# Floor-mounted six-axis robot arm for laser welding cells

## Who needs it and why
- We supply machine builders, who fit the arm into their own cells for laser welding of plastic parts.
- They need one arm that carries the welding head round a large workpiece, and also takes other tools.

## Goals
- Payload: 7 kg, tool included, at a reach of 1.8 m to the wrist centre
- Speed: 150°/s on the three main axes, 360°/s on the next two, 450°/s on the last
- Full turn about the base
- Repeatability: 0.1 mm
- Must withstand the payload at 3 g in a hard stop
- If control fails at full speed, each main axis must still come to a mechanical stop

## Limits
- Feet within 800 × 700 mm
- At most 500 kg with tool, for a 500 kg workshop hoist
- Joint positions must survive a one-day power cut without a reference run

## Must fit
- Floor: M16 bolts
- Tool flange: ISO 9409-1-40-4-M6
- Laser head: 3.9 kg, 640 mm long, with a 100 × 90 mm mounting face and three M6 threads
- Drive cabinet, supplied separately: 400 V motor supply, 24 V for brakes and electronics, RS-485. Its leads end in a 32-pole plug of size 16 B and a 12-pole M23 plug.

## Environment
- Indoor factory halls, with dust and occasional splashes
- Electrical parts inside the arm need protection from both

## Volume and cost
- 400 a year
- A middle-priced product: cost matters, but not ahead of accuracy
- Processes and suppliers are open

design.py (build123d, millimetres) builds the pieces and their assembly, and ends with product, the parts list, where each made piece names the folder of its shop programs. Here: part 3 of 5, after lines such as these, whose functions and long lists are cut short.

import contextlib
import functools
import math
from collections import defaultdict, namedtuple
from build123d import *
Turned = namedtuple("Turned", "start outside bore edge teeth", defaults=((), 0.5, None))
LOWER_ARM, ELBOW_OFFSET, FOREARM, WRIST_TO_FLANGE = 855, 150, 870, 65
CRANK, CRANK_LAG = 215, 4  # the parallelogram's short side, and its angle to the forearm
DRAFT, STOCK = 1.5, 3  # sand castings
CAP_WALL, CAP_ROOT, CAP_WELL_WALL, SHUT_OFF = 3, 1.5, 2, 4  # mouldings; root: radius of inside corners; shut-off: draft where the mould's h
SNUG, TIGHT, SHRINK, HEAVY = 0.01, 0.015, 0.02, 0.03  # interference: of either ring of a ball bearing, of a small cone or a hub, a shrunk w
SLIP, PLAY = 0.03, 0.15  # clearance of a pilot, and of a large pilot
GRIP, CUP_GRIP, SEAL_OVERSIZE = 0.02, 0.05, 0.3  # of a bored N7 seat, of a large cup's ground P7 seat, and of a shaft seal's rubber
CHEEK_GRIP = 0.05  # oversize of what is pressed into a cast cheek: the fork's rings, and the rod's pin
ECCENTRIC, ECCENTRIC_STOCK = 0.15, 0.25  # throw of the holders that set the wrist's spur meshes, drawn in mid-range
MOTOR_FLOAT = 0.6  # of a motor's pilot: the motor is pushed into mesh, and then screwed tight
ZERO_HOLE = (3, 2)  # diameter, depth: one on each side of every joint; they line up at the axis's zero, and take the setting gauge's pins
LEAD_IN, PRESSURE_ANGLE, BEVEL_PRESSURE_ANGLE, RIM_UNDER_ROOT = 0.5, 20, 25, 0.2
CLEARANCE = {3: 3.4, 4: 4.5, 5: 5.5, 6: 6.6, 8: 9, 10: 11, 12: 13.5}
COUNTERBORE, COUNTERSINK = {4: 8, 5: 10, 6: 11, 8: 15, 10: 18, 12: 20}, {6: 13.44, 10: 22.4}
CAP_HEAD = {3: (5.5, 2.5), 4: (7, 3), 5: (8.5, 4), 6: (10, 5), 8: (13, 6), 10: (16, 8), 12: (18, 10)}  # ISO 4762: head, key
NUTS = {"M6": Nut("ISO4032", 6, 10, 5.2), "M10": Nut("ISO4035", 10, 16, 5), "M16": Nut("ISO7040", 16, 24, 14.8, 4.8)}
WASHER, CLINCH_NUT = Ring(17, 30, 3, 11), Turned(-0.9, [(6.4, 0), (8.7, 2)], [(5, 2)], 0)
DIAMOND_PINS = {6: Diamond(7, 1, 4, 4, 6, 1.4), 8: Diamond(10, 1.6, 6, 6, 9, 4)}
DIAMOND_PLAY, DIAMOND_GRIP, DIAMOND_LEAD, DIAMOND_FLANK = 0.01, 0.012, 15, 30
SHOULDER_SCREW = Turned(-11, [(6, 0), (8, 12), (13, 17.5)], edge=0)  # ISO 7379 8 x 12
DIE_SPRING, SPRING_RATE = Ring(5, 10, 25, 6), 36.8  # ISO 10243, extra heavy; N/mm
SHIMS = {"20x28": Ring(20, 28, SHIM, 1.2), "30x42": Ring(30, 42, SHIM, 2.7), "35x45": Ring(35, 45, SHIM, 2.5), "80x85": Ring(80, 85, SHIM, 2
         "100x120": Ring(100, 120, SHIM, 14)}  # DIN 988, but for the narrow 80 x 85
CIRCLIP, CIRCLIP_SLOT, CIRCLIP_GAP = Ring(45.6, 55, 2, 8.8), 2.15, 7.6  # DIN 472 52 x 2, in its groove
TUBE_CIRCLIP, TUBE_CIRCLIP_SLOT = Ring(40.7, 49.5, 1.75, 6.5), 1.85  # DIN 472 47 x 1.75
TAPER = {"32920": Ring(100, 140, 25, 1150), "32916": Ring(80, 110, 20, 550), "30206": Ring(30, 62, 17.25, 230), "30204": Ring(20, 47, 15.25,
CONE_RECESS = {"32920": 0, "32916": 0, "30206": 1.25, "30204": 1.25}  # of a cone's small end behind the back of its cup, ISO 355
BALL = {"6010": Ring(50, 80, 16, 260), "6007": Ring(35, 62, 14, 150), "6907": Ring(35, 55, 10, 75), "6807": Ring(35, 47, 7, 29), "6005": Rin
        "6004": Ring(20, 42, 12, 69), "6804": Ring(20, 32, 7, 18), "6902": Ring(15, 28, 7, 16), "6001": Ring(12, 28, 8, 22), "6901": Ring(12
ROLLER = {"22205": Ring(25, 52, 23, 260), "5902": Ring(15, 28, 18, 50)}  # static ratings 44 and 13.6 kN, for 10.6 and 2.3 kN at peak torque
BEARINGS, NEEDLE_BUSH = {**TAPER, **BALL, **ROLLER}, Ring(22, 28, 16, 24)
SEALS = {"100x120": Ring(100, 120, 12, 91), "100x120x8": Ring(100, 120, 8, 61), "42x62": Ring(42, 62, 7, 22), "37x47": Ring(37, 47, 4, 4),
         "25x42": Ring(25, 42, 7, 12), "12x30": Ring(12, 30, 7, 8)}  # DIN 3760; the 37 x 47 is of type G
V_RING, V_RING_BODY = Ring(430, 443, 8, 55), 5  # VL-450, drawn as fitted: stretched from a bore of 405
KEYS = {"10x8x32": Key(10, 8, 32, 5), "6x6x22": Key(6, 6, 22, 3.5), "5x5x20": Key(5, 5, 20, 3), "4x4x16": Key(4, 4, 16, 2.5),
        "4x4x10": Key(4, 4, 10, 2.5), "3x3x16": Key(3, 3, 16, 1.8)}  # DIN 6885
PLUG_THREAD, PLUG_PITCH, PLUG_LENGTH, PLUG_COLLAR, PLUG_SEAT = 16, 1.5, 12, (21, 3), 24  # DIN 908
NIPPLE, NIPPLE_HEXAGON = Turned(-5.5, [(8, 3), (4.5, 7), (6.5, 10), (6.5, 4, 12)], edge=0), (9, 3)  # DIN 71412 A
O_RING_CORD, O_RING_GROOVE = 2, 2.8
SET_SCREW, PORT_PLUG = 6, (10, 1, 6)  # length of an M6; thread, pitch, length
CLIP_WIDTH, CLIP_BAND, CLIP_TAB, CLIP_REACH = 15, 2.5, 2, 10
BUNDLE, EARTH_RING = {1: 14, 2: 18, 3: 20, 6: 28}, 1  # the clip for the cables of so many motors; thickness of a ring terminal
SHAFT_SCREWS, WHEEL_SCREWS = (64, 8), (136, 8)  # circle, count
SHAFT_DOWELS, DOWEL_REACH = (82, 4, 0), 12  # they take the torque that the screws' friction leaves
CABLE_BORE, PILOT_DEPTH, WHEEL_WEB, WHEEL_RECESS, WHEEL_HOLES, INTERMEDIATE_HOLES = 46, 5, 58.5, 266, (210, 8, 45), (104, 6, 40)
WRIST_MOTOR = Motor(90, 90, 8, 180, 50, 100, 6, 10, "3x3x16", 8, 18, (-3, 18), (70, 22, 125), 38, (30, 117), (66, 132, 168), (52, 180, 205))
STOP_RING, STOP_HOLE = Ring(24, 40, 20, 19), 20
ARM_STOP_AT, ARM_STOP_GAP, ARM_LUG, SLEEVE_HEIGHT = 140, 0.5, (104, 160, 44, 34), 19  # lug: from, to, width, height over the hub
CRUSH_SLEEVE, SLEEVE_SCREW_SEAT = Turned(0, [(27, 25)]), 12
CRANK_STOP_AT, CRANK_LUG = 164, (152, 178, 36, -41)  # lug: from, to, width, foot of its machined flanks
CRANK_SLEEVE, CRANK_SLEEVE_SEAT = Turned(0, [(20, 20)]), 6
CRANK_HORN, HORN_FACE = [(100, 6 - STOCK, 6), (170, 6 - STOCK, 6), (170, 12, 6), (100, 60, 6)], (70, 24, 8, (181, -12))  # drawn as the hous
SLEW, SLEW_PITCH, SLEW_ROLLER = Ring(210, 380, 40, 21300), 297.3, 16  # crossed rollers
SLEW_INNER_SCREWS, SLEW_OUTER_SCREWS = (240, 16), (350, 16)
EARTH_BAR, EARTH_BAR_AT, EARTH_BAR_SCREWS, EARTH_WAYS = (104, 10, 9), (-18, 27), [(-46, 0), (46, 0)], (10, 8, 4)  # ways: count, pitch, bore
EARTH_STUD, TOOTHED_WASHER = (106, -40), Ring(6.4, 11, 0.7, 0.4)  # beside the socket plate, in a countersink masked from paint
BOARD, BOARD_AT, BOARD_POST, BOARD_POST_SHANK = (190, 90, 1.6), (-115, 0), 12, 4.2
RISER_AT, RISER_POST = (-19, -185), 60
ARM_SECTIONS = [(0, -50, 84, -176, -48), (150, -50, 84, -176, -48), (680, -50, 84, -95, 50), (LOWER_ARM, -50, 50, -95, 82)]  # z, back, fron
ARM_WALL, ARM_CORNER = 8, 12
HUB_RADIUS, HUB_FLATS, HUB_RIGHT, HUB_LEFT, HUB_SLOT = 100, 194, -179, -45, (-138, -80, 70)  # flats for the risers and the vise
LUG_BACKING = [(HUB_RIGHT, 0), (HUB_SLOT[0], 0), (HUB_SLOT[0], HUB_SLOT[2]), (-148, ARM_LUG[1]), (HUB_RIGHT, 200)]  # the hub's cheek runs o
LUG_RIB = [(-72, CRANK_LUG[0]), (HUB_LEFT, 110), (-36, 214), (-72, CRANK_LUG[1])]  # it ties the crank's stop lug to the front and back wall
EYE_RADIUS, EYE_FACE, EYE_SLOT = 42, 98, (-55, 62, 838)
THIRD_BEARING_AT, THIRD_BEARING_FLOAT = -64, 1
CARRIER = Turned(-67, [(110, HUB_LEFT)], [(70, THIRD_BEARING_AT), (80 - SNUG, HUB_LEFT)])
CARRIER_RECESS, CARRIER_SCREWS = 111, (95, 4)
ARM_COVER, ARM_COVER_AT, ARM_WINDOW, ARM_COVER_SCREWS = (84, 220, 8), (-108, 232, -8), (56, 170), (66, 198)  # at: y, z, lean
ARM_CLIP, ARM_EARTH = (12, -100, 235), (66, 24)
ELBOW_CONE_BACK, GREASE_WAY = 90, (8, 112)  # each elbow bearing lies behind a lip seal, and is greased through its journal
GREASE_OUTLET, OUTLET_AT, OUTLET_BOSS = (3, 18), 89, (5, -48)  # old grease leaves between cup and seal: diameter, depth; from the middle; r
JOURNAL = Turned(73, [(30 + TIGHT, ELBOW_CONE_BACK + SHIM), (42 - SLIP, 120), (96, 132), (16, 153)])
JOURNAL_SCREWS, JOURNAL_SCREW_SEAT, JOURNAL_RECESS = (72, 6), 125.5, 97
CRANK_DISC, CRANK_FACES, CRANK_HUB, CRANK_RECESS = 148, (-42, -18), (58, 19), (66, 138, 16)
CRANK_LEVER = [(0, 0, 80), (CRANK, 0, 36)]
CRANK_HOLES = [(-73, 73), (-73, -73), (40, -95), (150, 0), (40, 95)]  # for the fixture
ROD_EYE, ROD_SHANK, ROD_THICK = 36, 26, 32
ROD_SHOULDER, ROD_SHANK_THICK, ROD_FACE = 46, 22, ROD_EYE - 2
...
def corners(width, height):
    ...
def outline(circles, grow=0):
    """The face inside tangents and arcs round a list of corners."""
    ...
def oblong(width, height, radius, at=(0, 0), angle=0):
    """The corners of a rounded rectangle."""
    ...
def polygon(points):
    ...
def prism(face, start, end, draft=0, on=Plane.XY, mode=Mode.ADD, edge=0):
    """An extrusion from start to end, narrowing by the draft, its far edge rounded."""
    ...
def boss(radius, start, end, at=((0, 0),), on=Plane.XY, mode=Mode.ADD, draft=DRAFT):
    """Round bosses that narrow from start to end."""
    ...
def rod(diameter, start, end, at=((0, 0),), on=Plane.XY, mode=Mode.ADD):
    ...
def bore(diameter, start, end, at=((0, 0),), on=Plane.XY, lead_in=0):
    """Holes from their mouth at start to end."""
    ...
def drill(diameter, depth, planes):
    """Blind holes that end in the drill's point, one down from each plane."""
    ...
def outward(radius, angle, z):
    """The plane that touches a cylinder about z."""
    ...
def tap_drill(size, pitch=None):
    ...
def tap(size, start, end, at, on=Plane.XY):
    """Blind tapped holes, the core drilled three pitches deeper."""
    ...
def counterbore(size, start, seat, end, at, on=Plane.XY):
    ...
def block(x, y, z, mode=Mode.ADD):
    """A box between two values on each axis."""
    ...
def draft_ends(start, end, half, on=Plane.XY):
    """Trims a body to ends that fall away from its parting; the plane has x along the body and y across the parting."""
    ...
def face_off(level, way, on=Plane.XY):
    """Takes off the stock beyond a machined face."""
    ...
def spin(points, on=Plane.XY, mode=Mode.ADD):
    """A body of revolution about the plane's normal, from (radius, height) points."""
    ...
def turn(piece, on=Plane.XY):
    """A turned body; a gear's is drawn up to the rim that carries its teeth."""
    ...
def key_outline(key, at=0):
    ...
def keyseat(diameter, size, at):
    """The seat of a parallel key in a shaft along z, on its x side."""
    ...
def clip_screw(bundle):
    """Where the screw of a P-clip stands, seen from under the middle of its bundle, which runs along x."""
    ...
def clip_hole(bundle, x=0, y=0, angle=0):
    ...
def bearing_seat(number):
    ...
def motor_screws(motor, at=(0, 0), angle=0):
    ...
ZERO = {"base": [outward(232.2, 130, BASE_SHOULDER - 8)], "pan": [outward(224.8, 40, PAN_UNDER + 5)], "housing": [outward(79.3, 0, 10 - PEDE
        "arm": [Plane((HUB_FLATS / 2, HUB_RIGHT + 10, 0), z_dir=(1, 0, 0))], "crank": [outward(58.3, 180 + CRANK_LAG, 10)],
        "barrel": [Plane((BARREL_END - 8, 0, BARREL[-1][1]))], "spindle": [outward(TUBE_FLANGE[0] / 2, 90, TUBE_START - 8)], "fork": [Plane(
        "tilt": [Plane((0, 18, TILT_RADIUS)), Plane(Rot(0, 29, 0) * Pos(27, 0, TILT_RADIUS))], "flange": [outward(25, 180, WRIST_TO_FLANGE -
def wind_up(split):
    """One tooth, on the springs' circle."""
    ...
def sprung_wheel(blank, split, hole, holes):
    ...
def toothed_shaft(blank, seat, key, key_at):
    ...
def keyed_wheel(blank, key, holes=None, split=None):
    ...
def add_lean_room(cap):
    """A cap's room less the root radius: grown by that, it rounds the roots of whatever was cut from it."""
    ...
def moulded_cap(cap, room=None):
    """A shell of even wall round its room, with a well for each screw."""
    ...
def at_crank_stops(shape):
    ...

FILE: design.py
# ======================================================================================================================
# Lower arm, crank and rod
# ======================================================================================================================
ARM_COVER_PLANE = Plane(Pos(ARM_SECTIONS[0][1], *ARM_COVER_AT[:2]) * Rot(ARM_COVER_AT[2], 0, 0) * Plane((0, 0, 0), x_dir=(0, -1, 0), z_dir=(-1, 0, 0)).location)
ARM_CLIP_PLANE = Plane(ARM_CLIP, x_dir=(0, 0, -1), z_dir=(-1, 0, 0))
SLEEVE_PLANES = [Plane((side * ARM_LUG[2] / 2, HUB_RIGHT - SLEEVE_HEIGHT, ARM_STOP_AT), z_dir=(side, 0, 0)) for side in (-1, 1)]
CRANK_SLEEVE_PLANES = [Plane((side * CRANK_LUG[2] / 2, sum(CRANK_FACES) / 2, CRANK_STOP_AT), z_dir=(side, 0, 0)) for side in (1, -1)]
OUTLET_PLANES = [Plane((OUTLET_BOSS[1], side * OUTLET_AT, LOWER_ARM), z_dir=(-1, 0, 0)) for side in (-1, 1)]
ARM_BOSSES = [clip_hole(BUNDLE[3]), ARM_EARTH]


def arm_section(z, back, front, right, left, inset=0):
    """A rounded box whose sides lean in from the parting at x = 0."""
    r, lean = ARM_CORNER - inset / 2, 1.3 * SLOPE
    back, front, right, left = back + inset + r, front - inset - r, right + inset, left - inset
    return Pos(0, 0, z) * outline([(back, right + r - back * lean, r), (0, right, 0), (front, right + r + front * lean, r),
                                   (front, left - r - front * lean, r), (0, left, 0), (back, left - r + back * lean, r)])

@functools.cache
def arm_casting():
    """A box beam that leans from the hub, beside the crank, to the middle of the elbow."""
    across, right, left = Plane(Rot(0, 0, 90)), HUB_RIGHT - 6, HUB_LEFT + 6
    start, end, width, height = ARM_LUG
    (low, high, thick, _), root, tip = CRANK_LUG, HUB_LEFT - ARM_WALL, CRANK_FACES[1]
    with BuildPart() as hub:
        spin([(0, right), (HUB_RADIUS - 10, right), (HUB_RADIUS, right + 10), (HUB_RADIUS, left - 10), (HUB_RADIUS - 10, left), (0, left)], ALONG_Y)
        draft_ends(HUB_RIGHT - 2, HUB_LEFT + 2, HUB_FLATS / 2, across)
    with BuildPart() as eyes:
        rod(2 * EYE_RADIUS, -EYE_FACE - 6, EYE_FACE + 6, [(LOWER_ARM, 0)], ALONG_Y)
        draft_ends(-EYE_FACE - 2, EYE_FACE + 2, EYE_RADIUS + 1, across)
    with BuildPart() as casting:
        loft([arm_section(*row) for row in ARM_SECTIONS], ruled=True)
        front_half = arm_section(*ARM_SECTIONS[-1]).split(Plane.YZ)
        revolve(front_half, Axis((0, 0, LOWER_ARM), (0, -1, 0)), 180)
        add([hub.part, eyes.part])
        for side in (-1, 1):
            prism(outline(oblong(height + 2 * ARM_WALL, end - start, 5, (HUB_RIGHT - height / 2 + ARM_WALL, (start + end) / 2))), 0, side * (width / 2 + STOCK), DRAFT, ALONG_X)
            prism(outline(oblong(tip - root, high - low, 3, ((root + tip) / 2, (low + high) / 2))), 0, side * (thick / 2 + STOCK), DRAFT, ALONG_X)
        for outlet in OUTLET_PLANES:
            boss(OUTLET_BOSS[0], -ARM_WALL, 0, on=outlet)
    return casting.part


def arm_core():
    """The cable way: in through the forked hub, past the window in the back, and out between the elbow's eyes."""
    (low, *foot), middle, upper, (high, *head) = ARM_SECTIONS
    share = (high - 55 - upper[0]) / (high - upper[0])
    rows = [(HUB_SLOT[2] - 10, *foot), middle, upper, (high - 55, *(a + (b - a) * share for a, b in zip(upper[1:], head)))]
    with BuildPart() as core:
        loft([arm_section(*row, ARM_WALL) for row in rows], ruled=True)
        for backing in (LUG_BACKING, LUG_RIB):
            prism(polygon(backing), -HUB_RADIUS, HUB_RADIUS, on=ALONG_X, mode=Mode.SUBTRACT)
        block((-HUB_RADIUS - 5, HUB_RADIUS + 5), HUB_SLOT[:2], (-HUB_RADIUS - 5, HUB_SLOT[2]))
        prism(outline(oblong(80, EYE_SLOT[1] - EYE_SLOT[0], 8, (0, sum(EYE_SLOT[:2]) / 2))), high - 60, EYE_SLOT[2])
        block((-60, 60), EYE_SLOT[:2], (EYE_SLOT[2], high + 55))
        prism(outline(oblong(*ARM_WINDOW, 20)), 1, -ARM_WALL - 4, on=ARM_COVER_PLANE)
        boss(14, -ARM_SECTIONS[1][2], 0, ARM_BOSSES, ARM_CLIP_PLANE, Mode.SUBTRACT)
    return core.part


def make_lower_arm():
    eye = [(LOWER_ARM, 0)]
    with BuildPart() as arm:
        add(arm_casting())
        add(arm_core(), mode=Mode.SUBTRACT)
        bore(2 * HUB_RADIUS, HUB_RIGHT - 8, HUB_RIGHT, on=ALONG_Y)
        for flank_plane in SLEEVE_PLANES:
            x = flank_plane.origin.X
            block((x, 2 * x), (HUB_RIGHT - ARM_LUG[3], HUB_RIGHT), ARM_LUG[:2], Mode.SUBTRACT)
            tap(6, 0, -15, [(0, 0)], flank_plane)
        for flank_plane in CRANK_SLEEVE_PLANES:
            x = flank_plane.origin.X
            block((x, 2 * x), (CRANK_LUG[3], CRANK_FACES[1]), CRANK_LUG[:2], Mode.SUBTRACT)
            tap(5, 0, -12, [(0, 0)], flank_plane)
        drill(*GREASE_OUTLET, OUTLET_PLANES)
        drill(*ZERO_HOLE, ZERO["arm"])
        bore(100, HUB_RIGHT, HUB_RIGHT + PILOT_DEPTH, on=ALONG_Y, lead_in=LEAD_IN)
        tap(10, HUB_RIGHT + PILOT_DEPTH, HUB_RIGHT + PILOT_DEPTH + 23, bolt_circle(*SHAFT_SCREWS), ALONG_Y)
        bore(8, HUB_RIGHT + PILOT_DEPTH, HUB_RIGHT + PILOT_DEPTH + DOWEL_REACH + 2, bolt_circle(*SHAFT_DOWELS), ALONG_Y)
        bore(2 * HUB_RADIUS, HUB_LEFT + 8, HUB_LEFT, on=ALONG_Y)
        bore(CARRIER_RECESS, HUB_LEFT, CARRIER.start, on=ALONG_Y, lead_in=LEAD_IN)
        bore(CLEARANCE[6], CARRIER.start, HUB_SLOT[1], bolt_circle(*CARRIER_SCREWS), ALONG_Y)
        for side in (-1, 1):
            floor = side * (ELBOW_CONE_BACK - TAPER["30206"].width)
            bore(2 * EYE_RADIUS + 2, side * (EYE_FACE + 8), side * EYE_FACE, eye, ALONG_Y)
            bore(bearing_seat("30206"), side * EYE_FACE, floor, eye, ALONG_Y, LEAD_IN)
            bore(50, floor, floor - 2 * side, eye, ALONG_Y)
        tap(5, 0, -ARM_WALL - 1, corners(*ARM_COVER_SCREWS), ARM_COVER_PLANE)
        tap(5, 0, -10, ARM_BOSSES, ARM_CLIP_PLANE)
    return arm.part


def stop_sleeve(piece, screw, seat):
    with BuildPart() as sleeve:
        turn(piece)
        counterbore(screw, piece.outside[0][1], seat, 0, [(0, 0)])
    return sleeve.part


def make_crush_sleeve():
    return stop_sleeve(CRUSH_SLEEVE, 6, SLEEVE_SCREW_SEAT)


def make_crank_sleeve():
    return stop_sleeve(CRANK_SLEEVE, 5, CRANK_SLEEVE_SEAT)


def make_bearing_carrier():
    """Floats in the arm's hub until both shoulder shafts are bolted up, and is then clamped through the hub's slot."""
    with BuildPart() as carrier:
        turn(CARRIER)
        bore(6, CARRIER.start, HUB_LEFT, bolt_circle(*CARRIER_SCREWS))
    return carrier.part


def make_arm_cover():
    with BuildPart() as cover:
        prism(outline(oblong(*ARM_COVER[:2], 5)), 0, ARM_COVER[2])
        bore(6, 0, ARM_COVER[2], corners(*ARM_COVER_SCREWS))
    return cover.part


def make_elbow_journal():
    with BuildPart() as journal:
        turn(JOURNAL)
        tap(8, JOURNAL.outside[-1][1], JOURNAL.outside[-1][1] - 8, [(0, 0)])
        bore(tap_drill(8), JOURNAL.outside[-1][1], GREASE_WAY[1])
        drill(GREASE_WAY[0], GREASE_WAY[1] - JOURNAL.start, [-Plane.XY.offset(JOURNAL.start)])
        counterbore(6, JOURNAL_SEAT + 12, JOURNAL_SCREW_SEAT, JOURNAL_SEAT, bolt_circle(*JOURNAL_SCREWS))
    return journal.part


@functools.cache
def crank_casting():
    """A disc with a lever and two stop horns, on the axis 3 shaft; its spigot runs in the arm's third bearing."""
    right, left = CRANK_FACES
    inner, outer, depth = CRANK_RECESS
    with BuildPart() as casting:
        boss(CRANK_DISC, right, left)
        for horn in at_crank_stops(CRANK_HORN):
            prism(outline(horn), right, left, DRAFT)
        spin([(inner, left), (inner + 4, left - depth), (outer - 4, left - depth), (outer, left)], mode=Mode.SUBTRACT)
        prism(outline(CRANK_LEVER), right, left, DRAFT)
        boss(CRANK_HUB[0] + 1, left, CRANK_HUB[1] + STOCK)
        boss(CRANK_SEAT / 2, left, CRANK_SEATS[1] + STOCK, [(CRANK, 0)])
        boss(29 + STOCK, right, THIRD_BEARING_AT - STOCK)
    return casting.part


def make_crank():
    right, left = CRANK_FACES
    hub = CRANK_HUB[1]
    shoulder = THIRD_BEARING_AT + BALL["6010"].width + THIRD_BEARING_FLOAT
    seat = (BALL["6010"].bore + SNUG) / 2
    with BuildPart() as crank:
        add(crank_casting())
        face_off(hub, 1)
        face_off(THIRD_BEARING_AT, -1)
        spin([(seat - LEAD_IN, THIRD_BEARING_AT), (seat, THIRD_BEARING_AT + LEAD_IN), (seat, shoulder), (40, shoulder), (40, THIRD_BEARING_AT)], mode=Mode.SUBTRACT)
        bore(100, hub, hub - PILOT_DEPTH, lead_in=LEAD_IN)
        tap(10, hub - PILOT_DEPTH, hub - PILOT_DEPTH - 23, bolt_circle(*SHAFT_SCREWS))
        bore(8, hub - PILOT_DEPTH, hub - PILOT_DEPTH - DOWEL_REACH - 2, bolt_circle(*SHAFT_DOWELS))
        bore(CRANK_SEAT, right, CRANK_SEATS[0], [(CRANK, 0)])
        bore(CRANK_SEAT + 2, 0, CRANK_SEATS[1], [(CRANK, 0)])
        bore(20, *CRANK_SEATS[::-1], [(CRANK, 0)], lead_in=LEAD_IN)
        for face in at_crank_stops(oblong(*HORN_FACE)):
            prism(outline(face), left, right, mode=Mode.SUBTRACT)
        drill(*ZERO_HOLE, ZERO["crank"])
        bore(9, left, right, CRANK_HOLES)
    return crank.part


@functools.cache
def rod_casting():
    """A flat bar between two eyes, without flutes, so that it doesn't buckle in a crash."""
    neck = 40
    reach = math.sqrt((ROD_EYE + neck + 1) ** 2 - (ROD_SHANK + neck) ** 2)
    shape = [(0, 0, ROD_EYE), (reach, -ROD_SHANK - neck, -neck), (LOWER_ARM - reach, -ROD_SHANK - neck, -neck),
             (LOWER_ARM, 0, ROD_EYE), (LOWER_ARM - reach, ROD_SHANK + neck, -neck), (reach, ROD_SHANK + neck, -neck)]
    with BuildPart() as casting:
        for side in (-1, 1):
            face = side * ROD_SHANK_THICK / 2
            prism(outline(shape), 0, face, 2 * DRAFT)
            boss(ROD_FACE, face, side * (ROD_THICK / 2 + 2), [(0, 0), (LOWER_ARM, 0)], draft=2 * DRAFT)
    return casting.part


def make_parallel_rod():
    eyes, half = [(0, 0), (LOWER_ARM, 0)], ROD_BEARING.width / 2
    with BuildPart() as link:
        add(rod_casting())
        face_off(ROD_THICK / 2, 1)
        face_off(-ROD_THICK / 2, -1)
        bore(bearing_seat("22205"), ROD_THICK / 2, -half, eyes, lead_in=LEAD_IN)
        bore(CIRCLIP.outside, half, half + CIRCLIP_SLOT, eyes)
        bore(ROD_SHOULDER, 0, -ROD_THICK / 2, eyes)
        bore(CLEARANCE[6], ROD_THICK / 2, -ROD_THICK / 2, ROD_HOLES)
    return link.part


def turned_piece(piece):
    with BuildPart() as body:
        turn(piece)
    return body.part


def make_crank_pin():
    flats, depth, drilled = CRANK_PIN_SOCKET
    head = Plane.XY.offset(ROD_THICK / 2)
    with BuildPart() as pin:
        turn(CRANK_PIN)
        drill(flats + 0.2, drilled, [head])
        prism(hexagon(flats), 0, -depth, on=head, mode=Mode.SUBTRACT)
    return pin.part


def make_crank_spacer():
    return turned_piece(CRANK_SPACER)


def make_rod_pin():
    tail = ROD_PIN.outside[-1][1]
    with BuildPart() as pin:
        turn(ROD_PIN)
        tap(12, tail, tail - ROD_PIN_THREAD, [(0, 0)])
    return pin.part


def make_rod_spacer():
    return turned_piece(ROD_SPACER)


# ======================================================================================================================
# Elbow housing, with the drives of axes 4 to 6
# ======================================================================================================================
ROD_PIN_AT = (-ELBOW_OFFSET - polar(CRANK, CRANK_LAG)[1], -polar(CRANK, CRANK_LAG)[0])  # z, x
BARREL_CLIP_PLANE = Plane((*BARREL_CLIP, 0), x_dir=(0, 0, 1), z_dir=(0, 1, 0))
CASE_CLIP_PLANE = Plane(Pos(CASE_CLIP[0], *GEAR_CASE[0][:2]) * Rot(CASE_CLIP[1] - 90, 0, 0) * Pos(0, 0, GEAR_CASE[0][2]) * clip_screw(BUNDLE[2]).inverse())


def case_screws():
    return [polar(PACK_SCREW_RADIUS, angle) for angle in PACK_SCREW_ANGLES]


@functools.cache
def elbow_casting():
    """Gear case, barrel and the block of the two cheeks, parted at y = 0."""
    rim = BARREL[-1][1]
    with BuildPart() as case:
        prism(outline(GEAR_CASE), GEAR_JOINT - 10, 4, on=ALONG_X)
        draft_ends(GEAR_JOINT - 1.5, -6, 225)
    with BuildPart() as barrel:
        spin([(0, -10), (BARREL[0][1], -10), *((r, x) for x, r in BARREL[1:]), (rim, BARREL_END + 6), (0, BARREL_END + 6)], ALONG_X)
        draft_ends(GEAR_JOINT, BARREL_END + 2, rim + 1)
    with BuildPart() as casting:
        add([case.part, barrel.part])
        for side in (-1, 1):
            prism(outline(CHEEK), 0, side * CHEEK_OUTSIDE, DRAFT, Plane.XZ)
            boss(CHEEK_COLLAR[0], side * CHEEK_OUTSIDE, side * CHEEK_COLLAR[1], [(0, -ELBOW_OFFSET)], Plane.XZ)
            boss(CHEEK_BOSS[0], side * CHEEK_OUTSIDE, side * CHEEK_BOSS[1], [ROD_PIN_AT[::-1]], Plane.XZ)
            prism(outline(KEYHOLE), side * CHEEK_OUTSIDE, side * CHEEK_COLLAR[1], DRAFT, Plane.XZ)
        prism(outline(oblong(50, 112, 7, (AXIS4_SEAT - 17, 0))), 0, AXIS4_MOTOR_AT + WRIST_MOTOR.square / 2, DRAFT, Plane.XZ)
        prism(outline(oblong(44, 26, 5, (BARREL_CLIP[0] + 10, 0))), -60, -BARREL_CLIP[1], DRAFT, Plane.XZ)
    return casting.part


def elbow_gear_core():
    with BuildPart() as core:
        prism(outline(GEAR_ROOM), GEAR_JOINT - 8, GEAR_SUMP_FROM, DRAFT, ALONG_X)
        prism(outline(GEAR_SUMP), GEAR_SUMP_FROM, GEAR_FLOOR, DRAFT, ALONG_X)
        boss(CASE_SCREW_BOSS, GEAR_FLOOR, GEAR_JOINT - 8, case_screws() + GEAR_CASE_SCREWS + GEAR_CASE_DOWELS, ALONG_X, Mode.SUBTRACT)
        neck = BARREL_CORE[0][1]
        spin([(0, GEAR_FLOOR), (neck, GEAR_FLOOR), *((r, x) for x, r in BARREL_CORE), (neck, BARREL_END + 6), (0, BARREL_END + 6)], ALONG_X)
    return core.part


def elbow_fork_core():
    """The room between the cheeks, and the cables' slot beside the barrel."""
    with BuildPart() as slot:
        block(CABLE_SLOT[:2], CABLE_SLOT[2:], (FORK_GAP[0][1] - 1, -40))
        rod(2 * BARREL[0][1] + 1, 0, BARREL_END, on=ALONG_X, mode=Mode.SUBTRACT)
    with BuildPart() as core:
        prism(polygon(FORK_GAP), -CHEEK_INSIDE, CHEEK_INSIDE, on=Plane.XZ)
        add(slot.part)
        for side in (-1, 1):
            boss(ROD_PAD_RADIUS, side * CHEEK_INSIDE, side * ROD_PAD, [ROD_PIN_AT], ALONG_Y, Mode.SUBTRACT)
    return core.part


def make_elbow_housing():
    motor, pinion, elbow = (-AXIS4_MOTOR_AT, 0), [(-AXIS4_PINION_AT, 0)], (-ELBOW_OFFSET, 0)
    cup, seal = bearing_seat("32916"), SEALS["100x120"]
    with BuildPart() as housing:
        add(elbow_casting())
        add([elbow_gear_core(), elbow_fork_core()], mode=Mode.SUBTRACT)
        prism(outline(GEAR_CASE, 2), GEAR_JOINT - 20, GEAR_JOINT, on=ALONG_X, mode=Mode.SUBTRACT)
        bore(cup, GEAR_FLOOR, REAR_CUP_AT, on=ALONG_X, lead_in=LEAD_IN)
        bore(bearing_seat("6001"), GEAR_FLOOR, GEAR_FLOOR + 8, pinion, ALONG_X, LEAD_IN)
        bore(22, GEAR_FLOOR + 8, GEAR_FLOOR + 9, pinion, ALONG_X)
        tap(6, GEAR_JOINT, GEAR_JOINT + 15, case_screws() + GEAR_CASE_SCREWS, ALONG_X)
        bore(8, GEAR_JOINT, GEAR_JOINT + 10, GEAR_CASE_DOWELS[:1], ALONG_X)
        bore(DIAMOND_PINS[8].shank, GEAR_JOINT, GEAR_JOINT + 10, GEAR_CASE_DOWELS[1:], ALONG_X)
        face_off(BARREL_END, 1, ALONG_X)
        bore(seal.outside, BARREL_END, BARREL_SEAL_AT - seal.width, on=ALONG_X, lead_in=LEAD_IN)
        bore(cup, BARREL_SEAL_AT - seal.width, FRONT_CUP_AT, on=ALONG_X, lead_in=LEAD_IN)
        block((AXIS4_SEAT, AXIS4_SEAT + 12), (AXIS4_SEAT_EDGE, -250), (-60, 60), Mode.SUBTRACT)
        bore(WRIST_MOTOR.pilot + MOTOR_FLOAT, AXIS4_SEAT, AXIS4_SEAT - 4, [motor], ALONG_X, LEAD_IN)
        bore(22, AXIS4_SEAT, GEAR_FLOOR, [motor], ALONG_X)
        tap(6, AXIS4_SEAT, AXIS4_SEAT - 14, motor_screws(WRIST_MOTOR, motor), ALONG_X)
        for side in (-1, 1):
            bore(JOURNAL_RECESS, side * CHEEK_COLLAR[1], side * JOURNAL_SEAT, [elbow], ALONG_Y)
            bore(42, side * JOURNAL_SEAT, side * CHEEK_INSIDE, [elbow], ALONG_Y, LEAD_IN)
            tap(6, side * JOURNAL_SEAT, side * (JOURNAL_SEAT - 13), bolt_circle(*JOURNAL_SCREWS, at=elbow), ALONG_Y)
        bore(ROD_PIN_SEAT, CHEEK_BOSS[1], -CHEEK_BOSS[1], [ROD_PIN_AT], ALONG_Y, LEAD_IN)
        drill(*ZERO_HOLE, ZERO["barrel"])
        tap(5, 0, -10, [clip_hole(BUNDLE[3])], BARREL_CLIP_PLANE)
        tap(5, 0, -10, [clip_hole(BUNDLE[2])], CASE_CLIP_PLANE)
    return housing.part


@functools.cache
def motor_flange_casting():
    """Closes the gear case, and carries the motors of axes 5 and 6 on a drum round their gears."""
    (ring, step), (plate, seat) = PACK_RINGS
    with BuildPart() as casting:
        prism(outline(GEAR_CASE), GEAR_JOINT + STOCK, MOTOR_FLANGE_PLATE, DRAFT)
        boss(ring, MOTOR_FLANGE_PLATE, step)
        boss(plate, step, seat - STOCK)
    return casting.part


def motor_flange_core():
    with BuildPart() as core:
        boss(PACK_ROOM, GEAR_JOINT + STOCK, PACK_FLOOR)
        boss(12, PACK_FLOOR, GEAR_JOINT + STOCK, case_screws() + GEAR_CASE_DOWELS[:1], mode=Mode.SUBTRACT)
        boss(24, PACK_FLOOR, GEAR_JOINT + STOCK, [(-AXIS4_PINION_AT, 0)], mode=Mode.SUBTRACT)
    return core.part


def make_motor_flange():
    pinion = [(-AXIS4_PINION_AT, 0)]
    with BuildPart() as flange:
        add(motor_flange_casting())
        add(motor_flange_core(), mode=Mode.SUBTRACT)
        face_off(GEAR_JOINT, 1)
        face_off(PACK_SEAT, -1)
        bore(bearing_seat("6901"), GEAR_JOINT, AXIS4_PINION_SHAFT.start, pinion, lead_in=LEAD_IN)
        bore(19, AXIS4_PINION_SHAFT.start, AXIS4_PINION_SHAFT.start - 1, pinion)
        bore(bearing_seat("6804"), PACK_FLOOR, AXIS6_WHEEL.start, lead_in=LEAD_IN)
        bore(27, AXIS6_WHEEL.start, AXIS6_WHEEL.start - 1)
        bore(8, GEAR_JOINT, GEAR_JOINT - 14, GEAR_CASE_DOWELS)
        counterbore(6, PACK_SEAT, PACK_SCREW_SEAT, GEAR_JOINT, case_screws())
        counterbore(6, MOTOR_FLANGE_PLATE, BULGE_SCREW_SEAT, GEAR_JOINT, GEAR_CASE_SCREWS)
        bore(PLUG_THREAD, PACK_SEAT, PACK_FLOOR, [CASE_PLUG])
        for angle in PACK_MOTORS.values():
            motor = polar(PACK_MOTOR_AT, angle)
            bore(WRIST_MOTOR.pilot + MOTOR_FLOAT, PACK_SEAT, PACK_SEAT + 4, [motor], lead_in=LEAD_IN)
            bore(22, PACK_SEAT, PACK_FLOOR, [motor])
            tap(6, PACK_SEAT, PACK_SEAT + 9.6, motor_screws(WRIST_MOTOR, motor, PACK_ROLL))
    return flange.part


def make_tube_spindle():
    with BuildPart() as spindle:
        turn(TUBE_SPINDLE)
        keyseat(80, "10x8x32", TUBE_KEY_AT)
        bore(8, TUBE_START, TUBE_START - 16, bolt_circle(*TUBE_SCREWS))
        drill(*ZERO_HOLE, ZERO["spindle"])
    return spindle.part


def make_tube_wheel():
    return keyed_wheel(TUBE_WHEEL, "10x8x32", TUBE_WHEEL_HOLES, AXIS4_SPLIT)


def make_axis_4_sprung_wheel():
    return sprung_wheel(AXIS4_SPRUNG_WHEEL, AXIS4_SPLIT, TUBE_WHEEL_HOLES[2], bolt_circle(*TUBE_WHEEL_HOLES[:2], 0))


def make_cone_spacer():
    return turned_piece(CONE_SPACER)


def make_axis_4_pinion_shaft():
    return toothed_shaft(AXIS4_PINION_SHAFT, 15, "4x4x16", AXIS4_KEY_AT)


def make_axis_4_wheel():
    return keyed_wheel(AXIS4_WHEEL, "4x4x16")


def make_long_pinion():
    return toothed_shaft(LONG_PINION, WRIST_MOTOR.bore, WRIST_MOTOR.key, WRIST_MOTOR.key_at)


def make_short_pinion():
    return toothed_shaft(SHORT_PINION, WRIST_MOTOR.bore, WRIST_MOTOR.key, WRIST_MOTOR.key_at)


def make_axis_5_wheel():
    return keyed_wheel(AXIS5_WHEEL, "4x4x16")


def make_axis_6_wheel():
    return keyed_wheel(AXIS6_WHEEL, "4x4x16")


def long_shaft(sizes, keys):
    """Ground to slide in its rear wheel, and to press into the bearing and gear at its front."""
    outside, inside, start, end, oversize = sizes
    with BuildPart() as shaft:
        turn(Turned(start, [(outside - SLIP, end - LONG_SHAFT_SEAT), (outside + oversize, end)], [(inside, end)], 0))
        keyseat(outside, "4x4x16", keys[0])
        keyseat(outside, "4x4x10", keys[1])
    return shaft.part


def make_outer_shaft():
    return long_shaft(OUTER_SHAFT, OUTER_KEYS)


def make_inner_shaft():
    return long_shaft(INNER_SHAFT, INNER_KEYS)


def pack_motor_spots():
    """The two rear motors, as the rolled cover sees them."""
    return [polar(PACK_MOTOR_AT, angle - PACK_ROLL) for angle in PACK_MOTORS.values()]


def pack_plate_screws():
    return [(x + dx, y + dy) for x, y in pack_motor_spots() for dx, dy in MOTOR_REAR_SCREWS]


def make_pack_plate():
    with BuildPart() as plate:
        prism(outline(PACK_COVER.outline), 0, PACK_PLATE_THICK)
        bore(WRIST_MOTOR.resolver[0] + 3, 0, PACK_PLATE_THICK, pack_motor_spots())
        bore(CLEARANCE[5], 0, PACK_PLATE_THICK, pack_plate_screws())
        bore(PACK_COVER.size, 0, PACK_PLATE_THICK, PACK_COVER.screws)
    return plate.part


def make_pack_cover():
    """The common cap over the resolvers of axes 5 and 6."""
    return moulded_cap(PACK_COVER)


def axis_4_cap_rooms():
    y, thick, draft = AXIS4_CAP_RIB
    with BuildPart() as rooms:
        add_lean_room(AXIS4_CAP)
        prism(outline(oblong(WRIST_MOTOR.square, thick + 2 * CAP_ROOT, 0, (0, y))), AXIS4_CAP.height - CAP_WALL, -1, draft, mode=Mode.SUBTRACT)
        offset(amount=CAP_ROOT)
    return rooms.part


def make_axis_4_plate():
    """Closes the axis 4 cap where the motor's corners are cut back."""
    with BuildPart() as plate:
        prism(outline(AXIS4_PLATE), 0, AXIS4_PLATE_THICK)
        bore(WRIST_MOTOR.resolver[0] + 3, 0, AXIS4_PLATE_THICK)
        bore(CLEARANCE[AXIS4_CAP.size], 0, AXIS4_PLATE_THICK, AXIS4_CAP.screws)
    return plate.part


def make_axis_4_cap():
    """Covers the resolver of the axis 4 motor; its lower part, behind a rib, is a hood that is open to the rear."""
    return moulded_cap(AXIS4_CAP, axis_4_cap_rooms())

# ======================================================================================================================
# Forearm and wrist
# ======================================================================================================================
@functools.cache
def tube_casting():
    """A round tube with two flats and a flange, along z; parted at x = 0."""
    flange, thick = TUBE_FLANGE
    with BuildPart() as ring:
        rod(flange, TUBE_START - 6, TUBE_START + thick + 6)
        draft_ends(TUBE_START - 2, TUBE_START + thick, flange / 2 + 1, ALONG_Y)
    with BuildPart() as casting:
        rod(2 * TUBE_RADIUS, TUBE_START, TUBE_END + 6)
        draft_ends(0, TUBE_END + 2, TUBE_FLATS / 2, ALONG_Y)
        add(ring.part)
    return casting.part


def tube_core():
    (back, front), inside, flat = TUBE_WALL_AT, TUBE_RADIUS - TUBE_WALL, TUBE_FLATS / 2 - TUBE_WALL
    with BuildPart() as core:
        spin([(0, TUBE_START - 6), (TUBE_BORE / 2, TUBE_START - 6), (TUBE_BORE / 2, TUBE_START + 14), (inside, TUBE_START + 40), (inside, back - 4), (20, back),
              (20, front + STOCK), (TUBE_BORE / 2, front + STOCK), (TUBE_BORE / 2, TUBE_END + 6), (0, TUBE_END + 6)])
        block((-flat, flat), (-inside - 1, inside + 1), (0, FOREARM), Mode.INTERSECT)
    return core.part


def make_forearm_tube():
    with BuildPart() as tube:
        add(tube_casting())
        add(tube_core(), mode=Mode.SUBTRACT)
        face_off(TUBE_START, -1)
        face_off(TUBE_END, 1)
        bore(110, TUBE_START, TUBE_START + 6, lead_in=LEAD_IN)
        bore(TUBE_POCKET, TUBE_END, TUBE_WALL_AT[1], lead_in=WRIST_CORD_SEAT)
        bore(bearing_seat("6005"), TUBE_WALL_AT[1], TUBE_BEARING_AT, lead_in=LEAD_IN)
        bore(TUBE_CIRCLIP.outside, TUBE_CIRCLIP_AT, TUBE_CIRCLIP_AT + TUBE_CIRCLIP_SLOT)
        spin([(TUBE_RADIUS + 1, TUBE_START + TUBE_SCREW_SEAT), (90, TUBE_START + TUBE_SCREW_SEAT), (90, TUBE_START + 18), (TUBE_RADIUS + 1, TUBE_START + 18)], mode=Mode.SUBTRACT)
        chamfer(tube.edges().filter_by(GeomType.CIRCLE).group_by(SortBy.RADIUS)[-1], LEAD_IN)
        bore(CLEARANCE[8], TUBE_START, TUBE_START + TUBE_SCREW_SEAT, bolt_circle(*TUBE_SCREWS))
        tap(5, TUBE_END, TUBE_END - 13, WRIST_SCREWS)
        drill(4, WRIST_DOWEL_DEPTH, [Plane((*spot, TUBE_END)) for spot in WRIST_DOWELS])
    return tube.part


def fork_section(x, side, crown, half=False):
    """Two flats joined by arcs above and below; half gives the upper half only."""
    y = TUBE_FLATS / 2
    with BuildSketch(ALONG_X.offset(x), mode=Mode.PRIVATE) as section:
        with BuildLine():
            ThreePointArc((y, side), (0, crown), (-y, side))
            if half:
                Polyline((-y, side), (-y, 0), (y, 0), (y, side))
            else:
                Line((-y, side), (-y, -side))
                ThreePointArc((-y, -side), (0, -crown), (y, -side))
                Line((y, -side), (y, side))
        make_face()
    return section.sketch.face()


@functools.cache
def fork_casting():
    """Flows from the tube's section into a round nose about axis 5."""
    side = math.sqrt(TUBE_RADIUS ** 2 - (TUBE_FLATS / 2) ** 2)
    rear = FORK_START - FORK_SPIGOT
    with BuildPart() as casting:
        loft([fork_section(rear - 6, side, TUBE_RADIUS), fork_section(FORK_COLLAR, side, TUBE_RADIUS), fork_section(-50, 49, 60), fork_section(0, *FORK_NOSE)], ruled=True)
        revolve(fork_section(0, *FORK_NOSE, half=True), Axis.Y, 180)
        draft_ends(rear - 2, TUBE_RADIUS, TUBE_RADIUS)
    return casting.part


def fork_cores():
    """The slot with the two side bores, and a pocket over and under the pinions."""
    with BuildPart() as cores:
        prism(outline(oblong(160, FORK_SLOT, 9.5, (FORK_SLOT_FLOOR + 80, 0)), -STOCK), -80, 80)
        rod(CHEEK_RING_SEAT[0] - 2 * STOCK, -TUBE_RADIUS, TUBE_RADIUS, on=ALONG_Y)
        for angle in (0, 180):
            prism(Rot(0, 0, angle) * outline(FORK_POCKET), FORK_START - 10, FORK_POCKET_FLOOR, 0.5, ALONG_X, edge=3)
    return cores.part


def make_wrist_fork():
    rear, half = FORK_START - FORK_SPIGOT, TUBE_FLATS / 2
    pinions = [(-WRIST_PINION_AT, 0), (WRIST_PINION_AT, 0)]
    spigot = (TUBE_POCKET - PLAY) / 2
    with BuildPart() as fork:
        add(fork_casting())
        add(fork_cores(), mode=Mode.SUBTRACT)
        face_off(rear, -1, ALONG_X)
        spin([(spigot, rear), (80, rear), (80, FORK_START), (spigot, FORK_START)], ALONG_X, Mode.SUBTRACT)
        prism(outline(oblong(160, FORK_SLOT, 9.5, (FORK_SLOT_FLOOR + 80, 0))), -80, 80, mode=Mode.SUBTRACT)
        for side in (-1, 1):
            prism(outline(oblong(160, FORK_SLOT, 4, (FORK_COLLAR + 80, 0))), side * FORK_CHANNEL, side * 80, mode=Mode.SUBTRACT)
            bore(WRIST_ROOM, side * half, side * CHEEK_RING_SEAT[1], on=ALONG_Y, lead_in=LEAD_IN)
            bore(CHEEK_RING_SEAT[0], side * CHEEK_RING_SEAT[1], 0, on=ALONG_Y, lead_in=LEAD_IN)
            tap(4, side * half, side * (half - 10), bolt_circle(*SIDE_COVER_SCREWS), ALONG_Y)
            bore(6, side * half, side * WRIST_PINION_AT, [(0, HOLDER_SCREW_AT)], ALONG_Y)
            bore(PORT_PLUG[0], side * half, side * WRIST_PINION_AT, [(0, HOLDER_PORT_AT)], ALONG_Y)
        bore(HOLDER_SEAT, rear, HOLDER.outside[0][1] + HOLDER_ROOM, [(y, ECCENTRIC) for y, _ in pinions], ALONG_X, LEAD_IN)
        bore(PINION_HOLE, HOLDER.outside[0][1], -30, pinions, ALONG_X)
        bore(bearing_seat("6901"), rear, rear + BALL["6901"].width, on=ALONG_X, lead_in=LEAD_IN)
        bore(19, rear, rear + BALL["6901"].width + 2, on=ALONG_X)
        bore(CLEARANCE[5], FORK_START, FORK_COLLAR, WRIST_SCREWS, ALONG_X)
        bore(4, FORK_START, FORK_COLLAR, WRIST_DOWELS[:1], ALONG_X)
        bore(6, FORK_START, FORK_COLLAR, WRIST_DOWELS[1:], ALONG_X)
        drill(*ZERO_HOLE, ZERO["fork"])
    return fork.part


def make_wrist_gear():
    return keyed_wheel(WRIST_GEAR, "4x4x10")


def make_outer_shaft_gear():
    return keyed_wheel(OUTER_SHAFT_GEAR, "4x4x10")


HOLDER_BLANK = HOLDER._replace(outside=[(HOLDER.outside[0][0] + 2 * ECCENTRIC_STOCK, HOLDER.outside[0][1])])
HOLDER_MARK = [Plane(((HOLDER.outside[0][0] + HOLDER.bore[0][0]) / 4 + ECCENTRIC, 0, HOLDER.start), z_dir=(0, 0, -1))]
HOLDER_RING = [outward(HOLDER_BLANK.outside[0][0] / 2, 90 + 360 * k / HOLDER_HOLES, HOLDER_PORT_AT) for k in range(HOLDER_HOLES)]


def make_pinion_holder():
    """A sleeve whose outside is ground off centre, toward x; a dot on its end marks the thick side."""
    (diameter, end), = HOLDER.outside
    with BuildPart() as sleeve:
        turn(HOLDER_BLANK)
        rod(diameter, HOLDER.start, end, [(ECCENTRIC, 0)], mode=Mode.INTERSECT)
        drill(*HOLDER_DOT, HOLDER_MARK)
        drill(*HOLDER_HOLE, HOLDER_RING)
    return sleeve.part


def make_wrist_cover():
    with BuildPart() as cover:
        turn(SIDE_COVER)
        counterbore(4, SIDE_COVER.outside[-1][-1], SIDE_COVER_SEAT, TUBE_FLATS / 2, bolt_circle(*SIDE_COVER_SCREWS))
    return cover.part


def tilt_outline():
    nose, half = TILT_NOSE
    return [(0, 0, TILT_RADIUS), (half - 3, nose - 3, 3), (3 - half, nose - 3, 3)]


def make_tilt_housing():
    """A drum about axis 5 with a nose along axis 6, and a recess on each side for a trunnion."""
    half, nose, (recess, floor) = TILT_WIDTH / 2, TILT_NOSE[0], TILT_RECESS
    with BuildPart() as housing:
        prism(outline(tilt_outline()), -half, half, on=ALONG_Y)
        bore(bearing_seat("6004"), nose, SPINDLE_BEARINGS[1], on=ALONG_X, lead_in=LEAD_IN)
        bore(35, SPINDLE_BEARINGS[1], -27, on=ALONG_X)
        bore(24, -27, -30, on=ALONG_X)
        bore(bearing_seat("6001"), -TILT_RADIUS, -30, on=ALONG_X)
        bore(TILT_ROOM, half, -half, on=ALONG_Y)
        for side in (-1, 1):
            bore(recess, side * half, side * floor, on=ALONG_Y, lead_in=LEAD_IN)
            tap(4, side * floor, side * (floor - 9), corners(*TRUNNION_SCREWS), ALONG_Y)
            bore(4, side * floor, side * (floor - 7), bolt_circle(*TRUNNION_DOWELS), ALONG_Y)
        drill(*ZERO_HOLE, ZERO["tilt"])
    return housing.part


def flanged_trunnion(piece):
    with BuildPart() as trunnion:
        turn(piece)
        counterbore(4, TILT_WIDTH / 2, TRUNNION_SCREW_SEAT, piece.start, corners(*TRUNNION_SCREWS))
        bore(4, TILT_WIDTH / 2, piece.start, bolt_circle(*TRUNNION_DOWELS))
    return trunnion.part


def make_trunnion():
    with BuildPart() as trunnion:
        add(flanged_trunnion(TRUNNION))
        keyseat(20, "6x6x22", BEVEL_KEY_AT)
    return trunnion.part


def make_hollow_trunnion():
    return flanged_trunnion(HOLLOW_TRUNNION)


def pinion_notch():
    _, width, floor = PINION_NOTCH
    return width, 20, 6, (0, floor + 10)


def make_cheek_ring():
    """Pressed into a cheek of the fork over its trunnion; it holds the lip seal of axis 5, and on the left the tilt bearing."""
    with BuildPart() as ring:
        turn(CHEEK_RING)
        prism(outline(oblong(*pinion_notch())), PINION_NOTCH[0], WRIST_ROOM / 2, on=ALONG_X, mode=Mode.SUBTRACT)
    return ring.part


def make_tool_flange():
    with BuildPart() as spindle:
        turn(FLANGE_SPINDLE)
        keyseat(12, "4x4x16", SPINDLE_KEY_AT)
        drill(*ZERO_HOLE, ZERO["flange"])
        bore(6, WRIST_TO_FLANGE, 56, bolt_circle(*FLANGE_SCREWS) + [(FLANGE_SCREWS[0] / 2, 0)])
    return spindle.part


# ======================================================================================================================
# Tool
# ======================================================================================================================
MOUNT_PLANE = Plane(Pos(MOUNT_AT) * Rot(0, -MOUNT_ANGLE, 0))


def make_tool_adapter():
    with BuildPart() as adapter:
        turn(ADAPTER)
        counterbore(6, 40, ADAPTER_SCREW_SEAT, 0, bolt_circle(*FLANGE_SCREWS))
        bore(6, 0, 9, [(FLANGE_SCREWS[0] / 2, 0)])
        tap(6, 40, 27, MOUNT_SCREWS)
        bore(6, 40, 40 - TOOL_DOWEL_DEPTH, MOUNT_DOWELS)
    return adapter.part


def make_spacer_disc():
    with BuildPart() as disc:
        turn(MOUNT_DISC)
        bore(CLEARANCE[6], MOUNT_DISC.start, MOUNT_FACE, MOUNT_SCREWS)
        bore(6, MOUNT_DISC.start, MOUNT_FACE, MOUNT_DOWELS)
    return disc.part


def post_profile():
    (run, rise), (x, _, z), foot = polar(MOUNT_POST / 2, MOUNT_ANGLE), MOUNT_AT, HEAD[2] / 2 + HEAD_PLATE[2]
    return [(x - run, foot), (x + run + (z + rise - foot) * rise / run, foot), (x + run, z + rise), (x - run, z - rise)]


def make_head_bracket():
    """A plate on the head, with a post whose top is square to axis 6."""
    under, top = HEAD[2] / 2, HEAD[2] / 2 + HEAD_PLATE[2]
    y = MOUNT_AT[1]
    with BuildPart() as bracket:
        prism(outline(oblong(*HEAD_PLATE[:2], 3)), under, top)
        prism(polygon(post_profile()), -y - MOUNT_POST / 2, -y + MOUNT_POST / 2, on=Plane.XZ)
        bore(CLEARANCE[6], top, under, HEAD_SCREWS)
        counterbore(6, -60, -MOUNT_SCREW_SEAT, 0, MOUNT_SCREWS, MOUNT_PLANE)
        bore(6, 0, -TOOL_DOWEL_DEPTH, MOUNT_DOWELS, MOUNT_PLANE)
        bore(6, top, under, HEAD_DOWELS[:1])
        bore(DIAMOND_PINS[6].shank, top, under, HEAD_DOWELS[1:])
    return bracket.part


# ======================================================================================================================
# Bought parts
# ======================================================================================================================
def hexagon(flats):
    return polygon([polar(flats / math.sqrt(3), 60 * k) for k in range(6)])


@functools.cache
def make_screw(size, length):
    head, key = CAP_HEAD[size]
    with BuildPart() as screw:
        spin([(0, -length), (size / 2, -length), (size / 2, 0), (head / 2, 0), (head / 2, 0.9 * size), (head / 2 - 0.1 * size, size), (0, size)])
        prism(hexagon(key), size, 0.45 * size, mode=Mode.SUBTRACT)
    return screw.part


def make_countersunk_screw(size, length):
    head = COUNTERSINK[size] / 2
    with BuildPart() as screw:
        spin([(0, -length), (size / 2, -length), (size / 2, size / 2 - head), (head, 0), (0, 0)])
        prism(hexagon(0.6 * size), 0, -0.44 * size, mode=Mode.SUBTRACT)
    return screw.part


def make_shoulder_screw():
    top = SHOULDER_SCREW.outside[-1][1]
    with BuildPart() as screw:
        turn(SHOULDER_SCREW)
        prism(hexagon(4), top, top - 3.3, mode=Mode.SUBTRACT)
    return screw.part


def make_die_spring(split):
    """At its fitted length, as a plain tube."""
    return flat_ring(DIE_SPRING._replace(width=DIE_SPRING.width - wind_up(split)), PLAY)


def make_port_plug():
    size, _, length = PORT_PLUG
    with BuildPart() as plug:
        rod(size, -length, 0)
        prism(hexagon(5), 0, -3.5, mode=Mode.SUBTRACT)
    return plug.part


def make_closing_disc():
    """Drawn driven flat."""
    return turned_piece(Turned(-CHEEK_BOSS[1], [(ROD_PIN_SEAT + CHEEK_GRIP, -ROD_PIN_END)], edge=0))


def make_set_screw():
    with BuildPart() as screw:
        rod(6, -SET_SCREW, 0)
        prism(hexagon(3), 0, -3, mode=Mode.SUBTRACT)
    return screw.part


def make_nut(name):
    _, thread, flats, height, collar = NUTS[name]
    with BuildPart() as nut:
        prism(hexagon(flats), 0, height)
        rod(0.92 * flats, 0, height + collar)
        bore(thread, 0, height + collar)
    return nut.part


def make_clinch_nut():
    return turned_piece(CLINCH_NUT)


def make_board_standoff():
    return turned_piece(Turned(0, [(BOARD_POST_SHANK, BOARD_POST)], [(3, BOARD_POST)], 0))


def flat_ring(ring, play=0):
    return turned_piece(Turned(0, [(ring.outside - play, ring.width)], [(ring.bore + play, ring.width)], 0))


def make_washer():
    return flat_ring(WASHER)


def make_toothed_washer():
    """Drawn pressed flat."""
    return flat_ring(TOOTHED_WASHER)


def make_v_ring():
    """Its body grips the base's neck, and its lip is bent down by the track under the gear pan."""
    inner, outer, top = V_RING.bore / 2 - SEAL_OVERSIZE / 2, V_RING.outside / 2, V_RING.width
    with BuildPart() as ring:
        spin([(inner, 0), (outer - 2, 0), (outer - 2, V_RING_BODY - 1), (inner + 1.5, V_RING_BODY - 1), (outer, top - 1), (outer, top), (outer - 1, top), (inner, V_RING_BODY)])
    return ring.part


def make_shim(name):
    return flat_ring(SHIMS[name], PLAY)


def make_circlip(ring):
    """Of even width, with its gap toward -y."""
    lugs = [(side * (CIRCLIP_GAP / 2 + 3), -ring.bore / 2) for side in (-1, 1)]
    with BuildPart() as circlip:
        add(flat_ring(ring))
        rod(5.6, 0, ring.width, lugs)
        block((-CIRCLIP_GAP / 2, CIRCLIP_GAP / 2), (0, -ring.outside), (0, ring.width), Mode.SUBTRACT)
        bore(2.5, 0, ring.width, lugs)
    return circlip.part


def make_locknut():
    thread, _, outside, width = LOCKNUT
    with BuildPart() as nut:
        turn(Turned(0, [(outside, width)], [(thread, width)], 1))
        with PolarLocations(outside / 2, 4):
            Box(7, 8, width, align=LOW, mode=Mode.SUBTRACT)
    return nut.part


def make_riser_standoff():
    with BuildPart() as post:
        prism(hexagon(10), 0, RISER_POST)
        rod(5, -8, 0)
        bore(5, RISER_POST, RISER_POST - 11)
    return post.part


def make_dowel(diameter, length):
    return turned_piece(Turned(0, [(diameter, length)]))


def make_diamond_pin(size):
    """Its shoulder stands on z = 0, and its lands on y."""
    pin, head = DIAMOND_PINS[size], size - DIAMOND_PLAY
    tip, waist = head - 2 * pin.taper * math.tan(math.radians(DIAMOND_LEAD)), (pin.land + size * math.tan(math.radians(DIAMOND_FLANK))) / 2
    half = [(pin.land / 2, -size / 2), (waist, 0), (pin.land / 2, size / 2)]
    with BuildPart() as body:
        turn(Turned(0, [(head, pin.height - pin.taper), (head, tip, pin.height)], edge=0))
        prism(polygon(half + [(-x, -y) for x, y in half]), 0, pin.height, mode=Mode.INTERSECT)
        rod(pin.shank + DIAMOND_GRIP, -pin.length, 0)
        chamfer(body.edges().sort_by(Axis.Z)[0], LEAD_IN)
    return body.part


def make_key(size):
    with BuildPart() as key:
        prism(key_outline(KEYS[size]), 0, KEYS[size].height, on=ALONG_X)
    return key.part


def make_stop_ring():
    return flat_ring(STOP_RING)


def make_grease_nipple():
    with BuildPart() as nipple:
        turn(NIPPLE)
        prism(hexagon(NIPPLE_HEXAGON[0]), 0, NIPPLE_HEXAGON[1])
    return nipple.part


def make_needle_bush():
    """Cup and needles are drawn as one band."""
    return flat_ring(NEEDLE_BUSH._replace(bore=NEEDLE_BUSH.bore + SLIP))


def earth_ways():
    count, pitch, _ = EARTH_WAYS
    return [(pitch * (k - (count - 1) / 2), 0) for k in range(count)]


def make_earth_bar():
    """Its clamping screws are left out."""
    with BuildPart() as bar:
        Box(*EARTH_BAR, align=LOW)
        bore(5, 0, EARTH_BAR[2], EARTH_BAR_SCREWS)
        bore(EARTH_WAYS[2], EARTH_BAR[2], 1, earth_ways())
    return bar.part


def make_oil_plug():
    collar, height = PLUG_COLLAR
    with BuildPart() as plug:
        turn(Turned(-PLUG_LENGTH, [(PLUG_THREAD, 0), (collar, height)]))
        prism(hexagon(8), height, -4, mode=Mode.SUBTRACT)
    return plug.part


def taper_track(ring, z):
    """The radius of a taper roller bearing's outer track, z from the back of its cup."""
    return ring.bore / 2 + (ring.outside - ring.bore) / 2 * (0.62 + 0.28 * z / ring.width)


def make_outer_ring(name):
    ring = BEARINGS[name]
    r, section, width = ring.bore / 2, (ring.outside - ring.bore) / 2, ring.width
    with BuildPart() as outer:
        if name in TAPER:
            spin([(taper_track(ring, 0), 0), (r + section, 0), (r + section, 0.8 * width), (taper_track(ring, 0.8 * width), 0.8 * width)])
        else:
            turn(Turned(0, [(ring.outside, width)], [(2 * r + 1.4 * section, width)], 0))
            if name in ROLLER:
                bore(2 * r + 1.6 * section + 0.06, 0.15 * width - 0.03, 0.85 * width + 0.03)
            else:
                with Locations((0, 0, width / 2)):
                    Torus(r + section / 2, 0.28 * section + 0.03, mode=Mode.SUBTRACT)
    return outer.part


def make_inner_ring(name):
    """The inner ring with its row of rollers or balls, which is drawn as one band."""
    ring = BEARINGS[name]
    r, section, width = ring.bore / 2, (ring.outside - ring.bore) / 2, ring.width
    with BuildPart() as inner:
        if name in TAPER:
            spin([(r, CONE_RECESS[name]), (r + 0.25 * section, CONE_RECESS[name]), (r + 0.25 * section, 0.2 * width), (taper_track(ring, 0.12 * width) - 0.04, 0.12 * width),
                  (taper_track(ring, 0.74 * width) - 0.04, 0.74 * width), (r + 0.45 * section, 0.84 * width), (r + 0.45 * section, width), (r, width)])
        else:
            turn(Turned(0, [(2 * r + 0.6 * section, width)], [(ring.bore, width)], 0))
            if name in ROLLER:
                turn(Turned(0.15 * width, [(2 * r + 1.6 * section, 0.85 * width)], [(ring.bore, 0.85 * width)], 0))
            else:
                with Locations((0, 0, width / 2)):
                    Torus(r + section / 2, 0.28 * section)
    return inner.part


def make_main_bearing_outer_ring():
    track, half, middle = SLEW_PITCH / 2 + 0.1, SLEW_ROLLER / math.sqrt(2), SLEW.width / 2
    with BuildPart() as ring:
        spin([(track + 0.4, 0), (SLEW.outside / 2 - 1, 0), (SLEW.outside / 2, 1), (SLEW.outside / 2, SLEW.width), (track + 0.4, SLEW.width), (track, middle + half),
              (track + half, middle), (track, middle - half)])
        bore(12, 0, SLEW.width, bolt_circle(*SLEW_OUTER_SCREWS))
    return ring.part


def make_main_bearing_inner_ring():
    track, half, middle = SLEW_PITCH / 2, SLEW_ROLLER / math.sqrt(2), SLEW.width / 2
    with BuildPart() as ring:
        spin([(SLEW.bore / 2, 0), (track - 0.4, 0), (track, middle - half), (track + half, middle), (track, middle + half), (track - 0.4, SLEW.width),
              (SLEW.bore / 2 + 1, SLEW.width), (SLEW.bore / 2, SLEW.width - 1)])
        bore(CLEARANCE[12], SLEW.width, 0, bolt_circle(*SLEW_INNER_SCREWS))
    return ring.part


def make_shaft_seal(name):
    """The air side lies on z = 0."""
    seal = SEALS[name]
    shape = [(0.25, 0), (1, 0), (1, 1), (0.75, 1), (0.75, 0.28), (0.36, 0.28), (0.36, 0.95), (0.25, 0.95), (0, 0.72), (0.22, 0.28)]
    with BuildPart() as ring:
        spin([(seal.bore / 2 + a * (seal.outside + SEAL_OVERSIZE - seal.bore) / 2, b * seal.width) for a, b in shape])
    return ring.part


def make_o_ring(inside, cord=O_RING_CORD):
    with BuildPart() as ring:
        Torus((inside + cord) / 2, cord / 2)
    return ring.part


def make_clip(bundle):
    """A rubber-lined P-clip standing on z = 0, its bundle along x."""
    with BuildPart() as clip:
        rod(bundle + 2 * CLIP_BAND, -CLIP_WIDTH / 2, CLIP_WIDTH / 2, [(0, bundle / 2 + CLIP_BAND)], ALONG_X)
        block((-CLIP_WIDTH / 2, CLIP_WIDTH / 2), (0, bundle / 2 + CLIP_REACH + 6), (0, CLIP_TAB))
        bore(bundle, -CLIP_WIDTH / 2, CLIP_WIDTH / 2, [(0, bundle / 2 + CLIP_BAND)], ALONG_X)
        bore(CLEARANCE[5], 0, CLIP_TAB, [clip_hole(bundle)])
    return clip.part
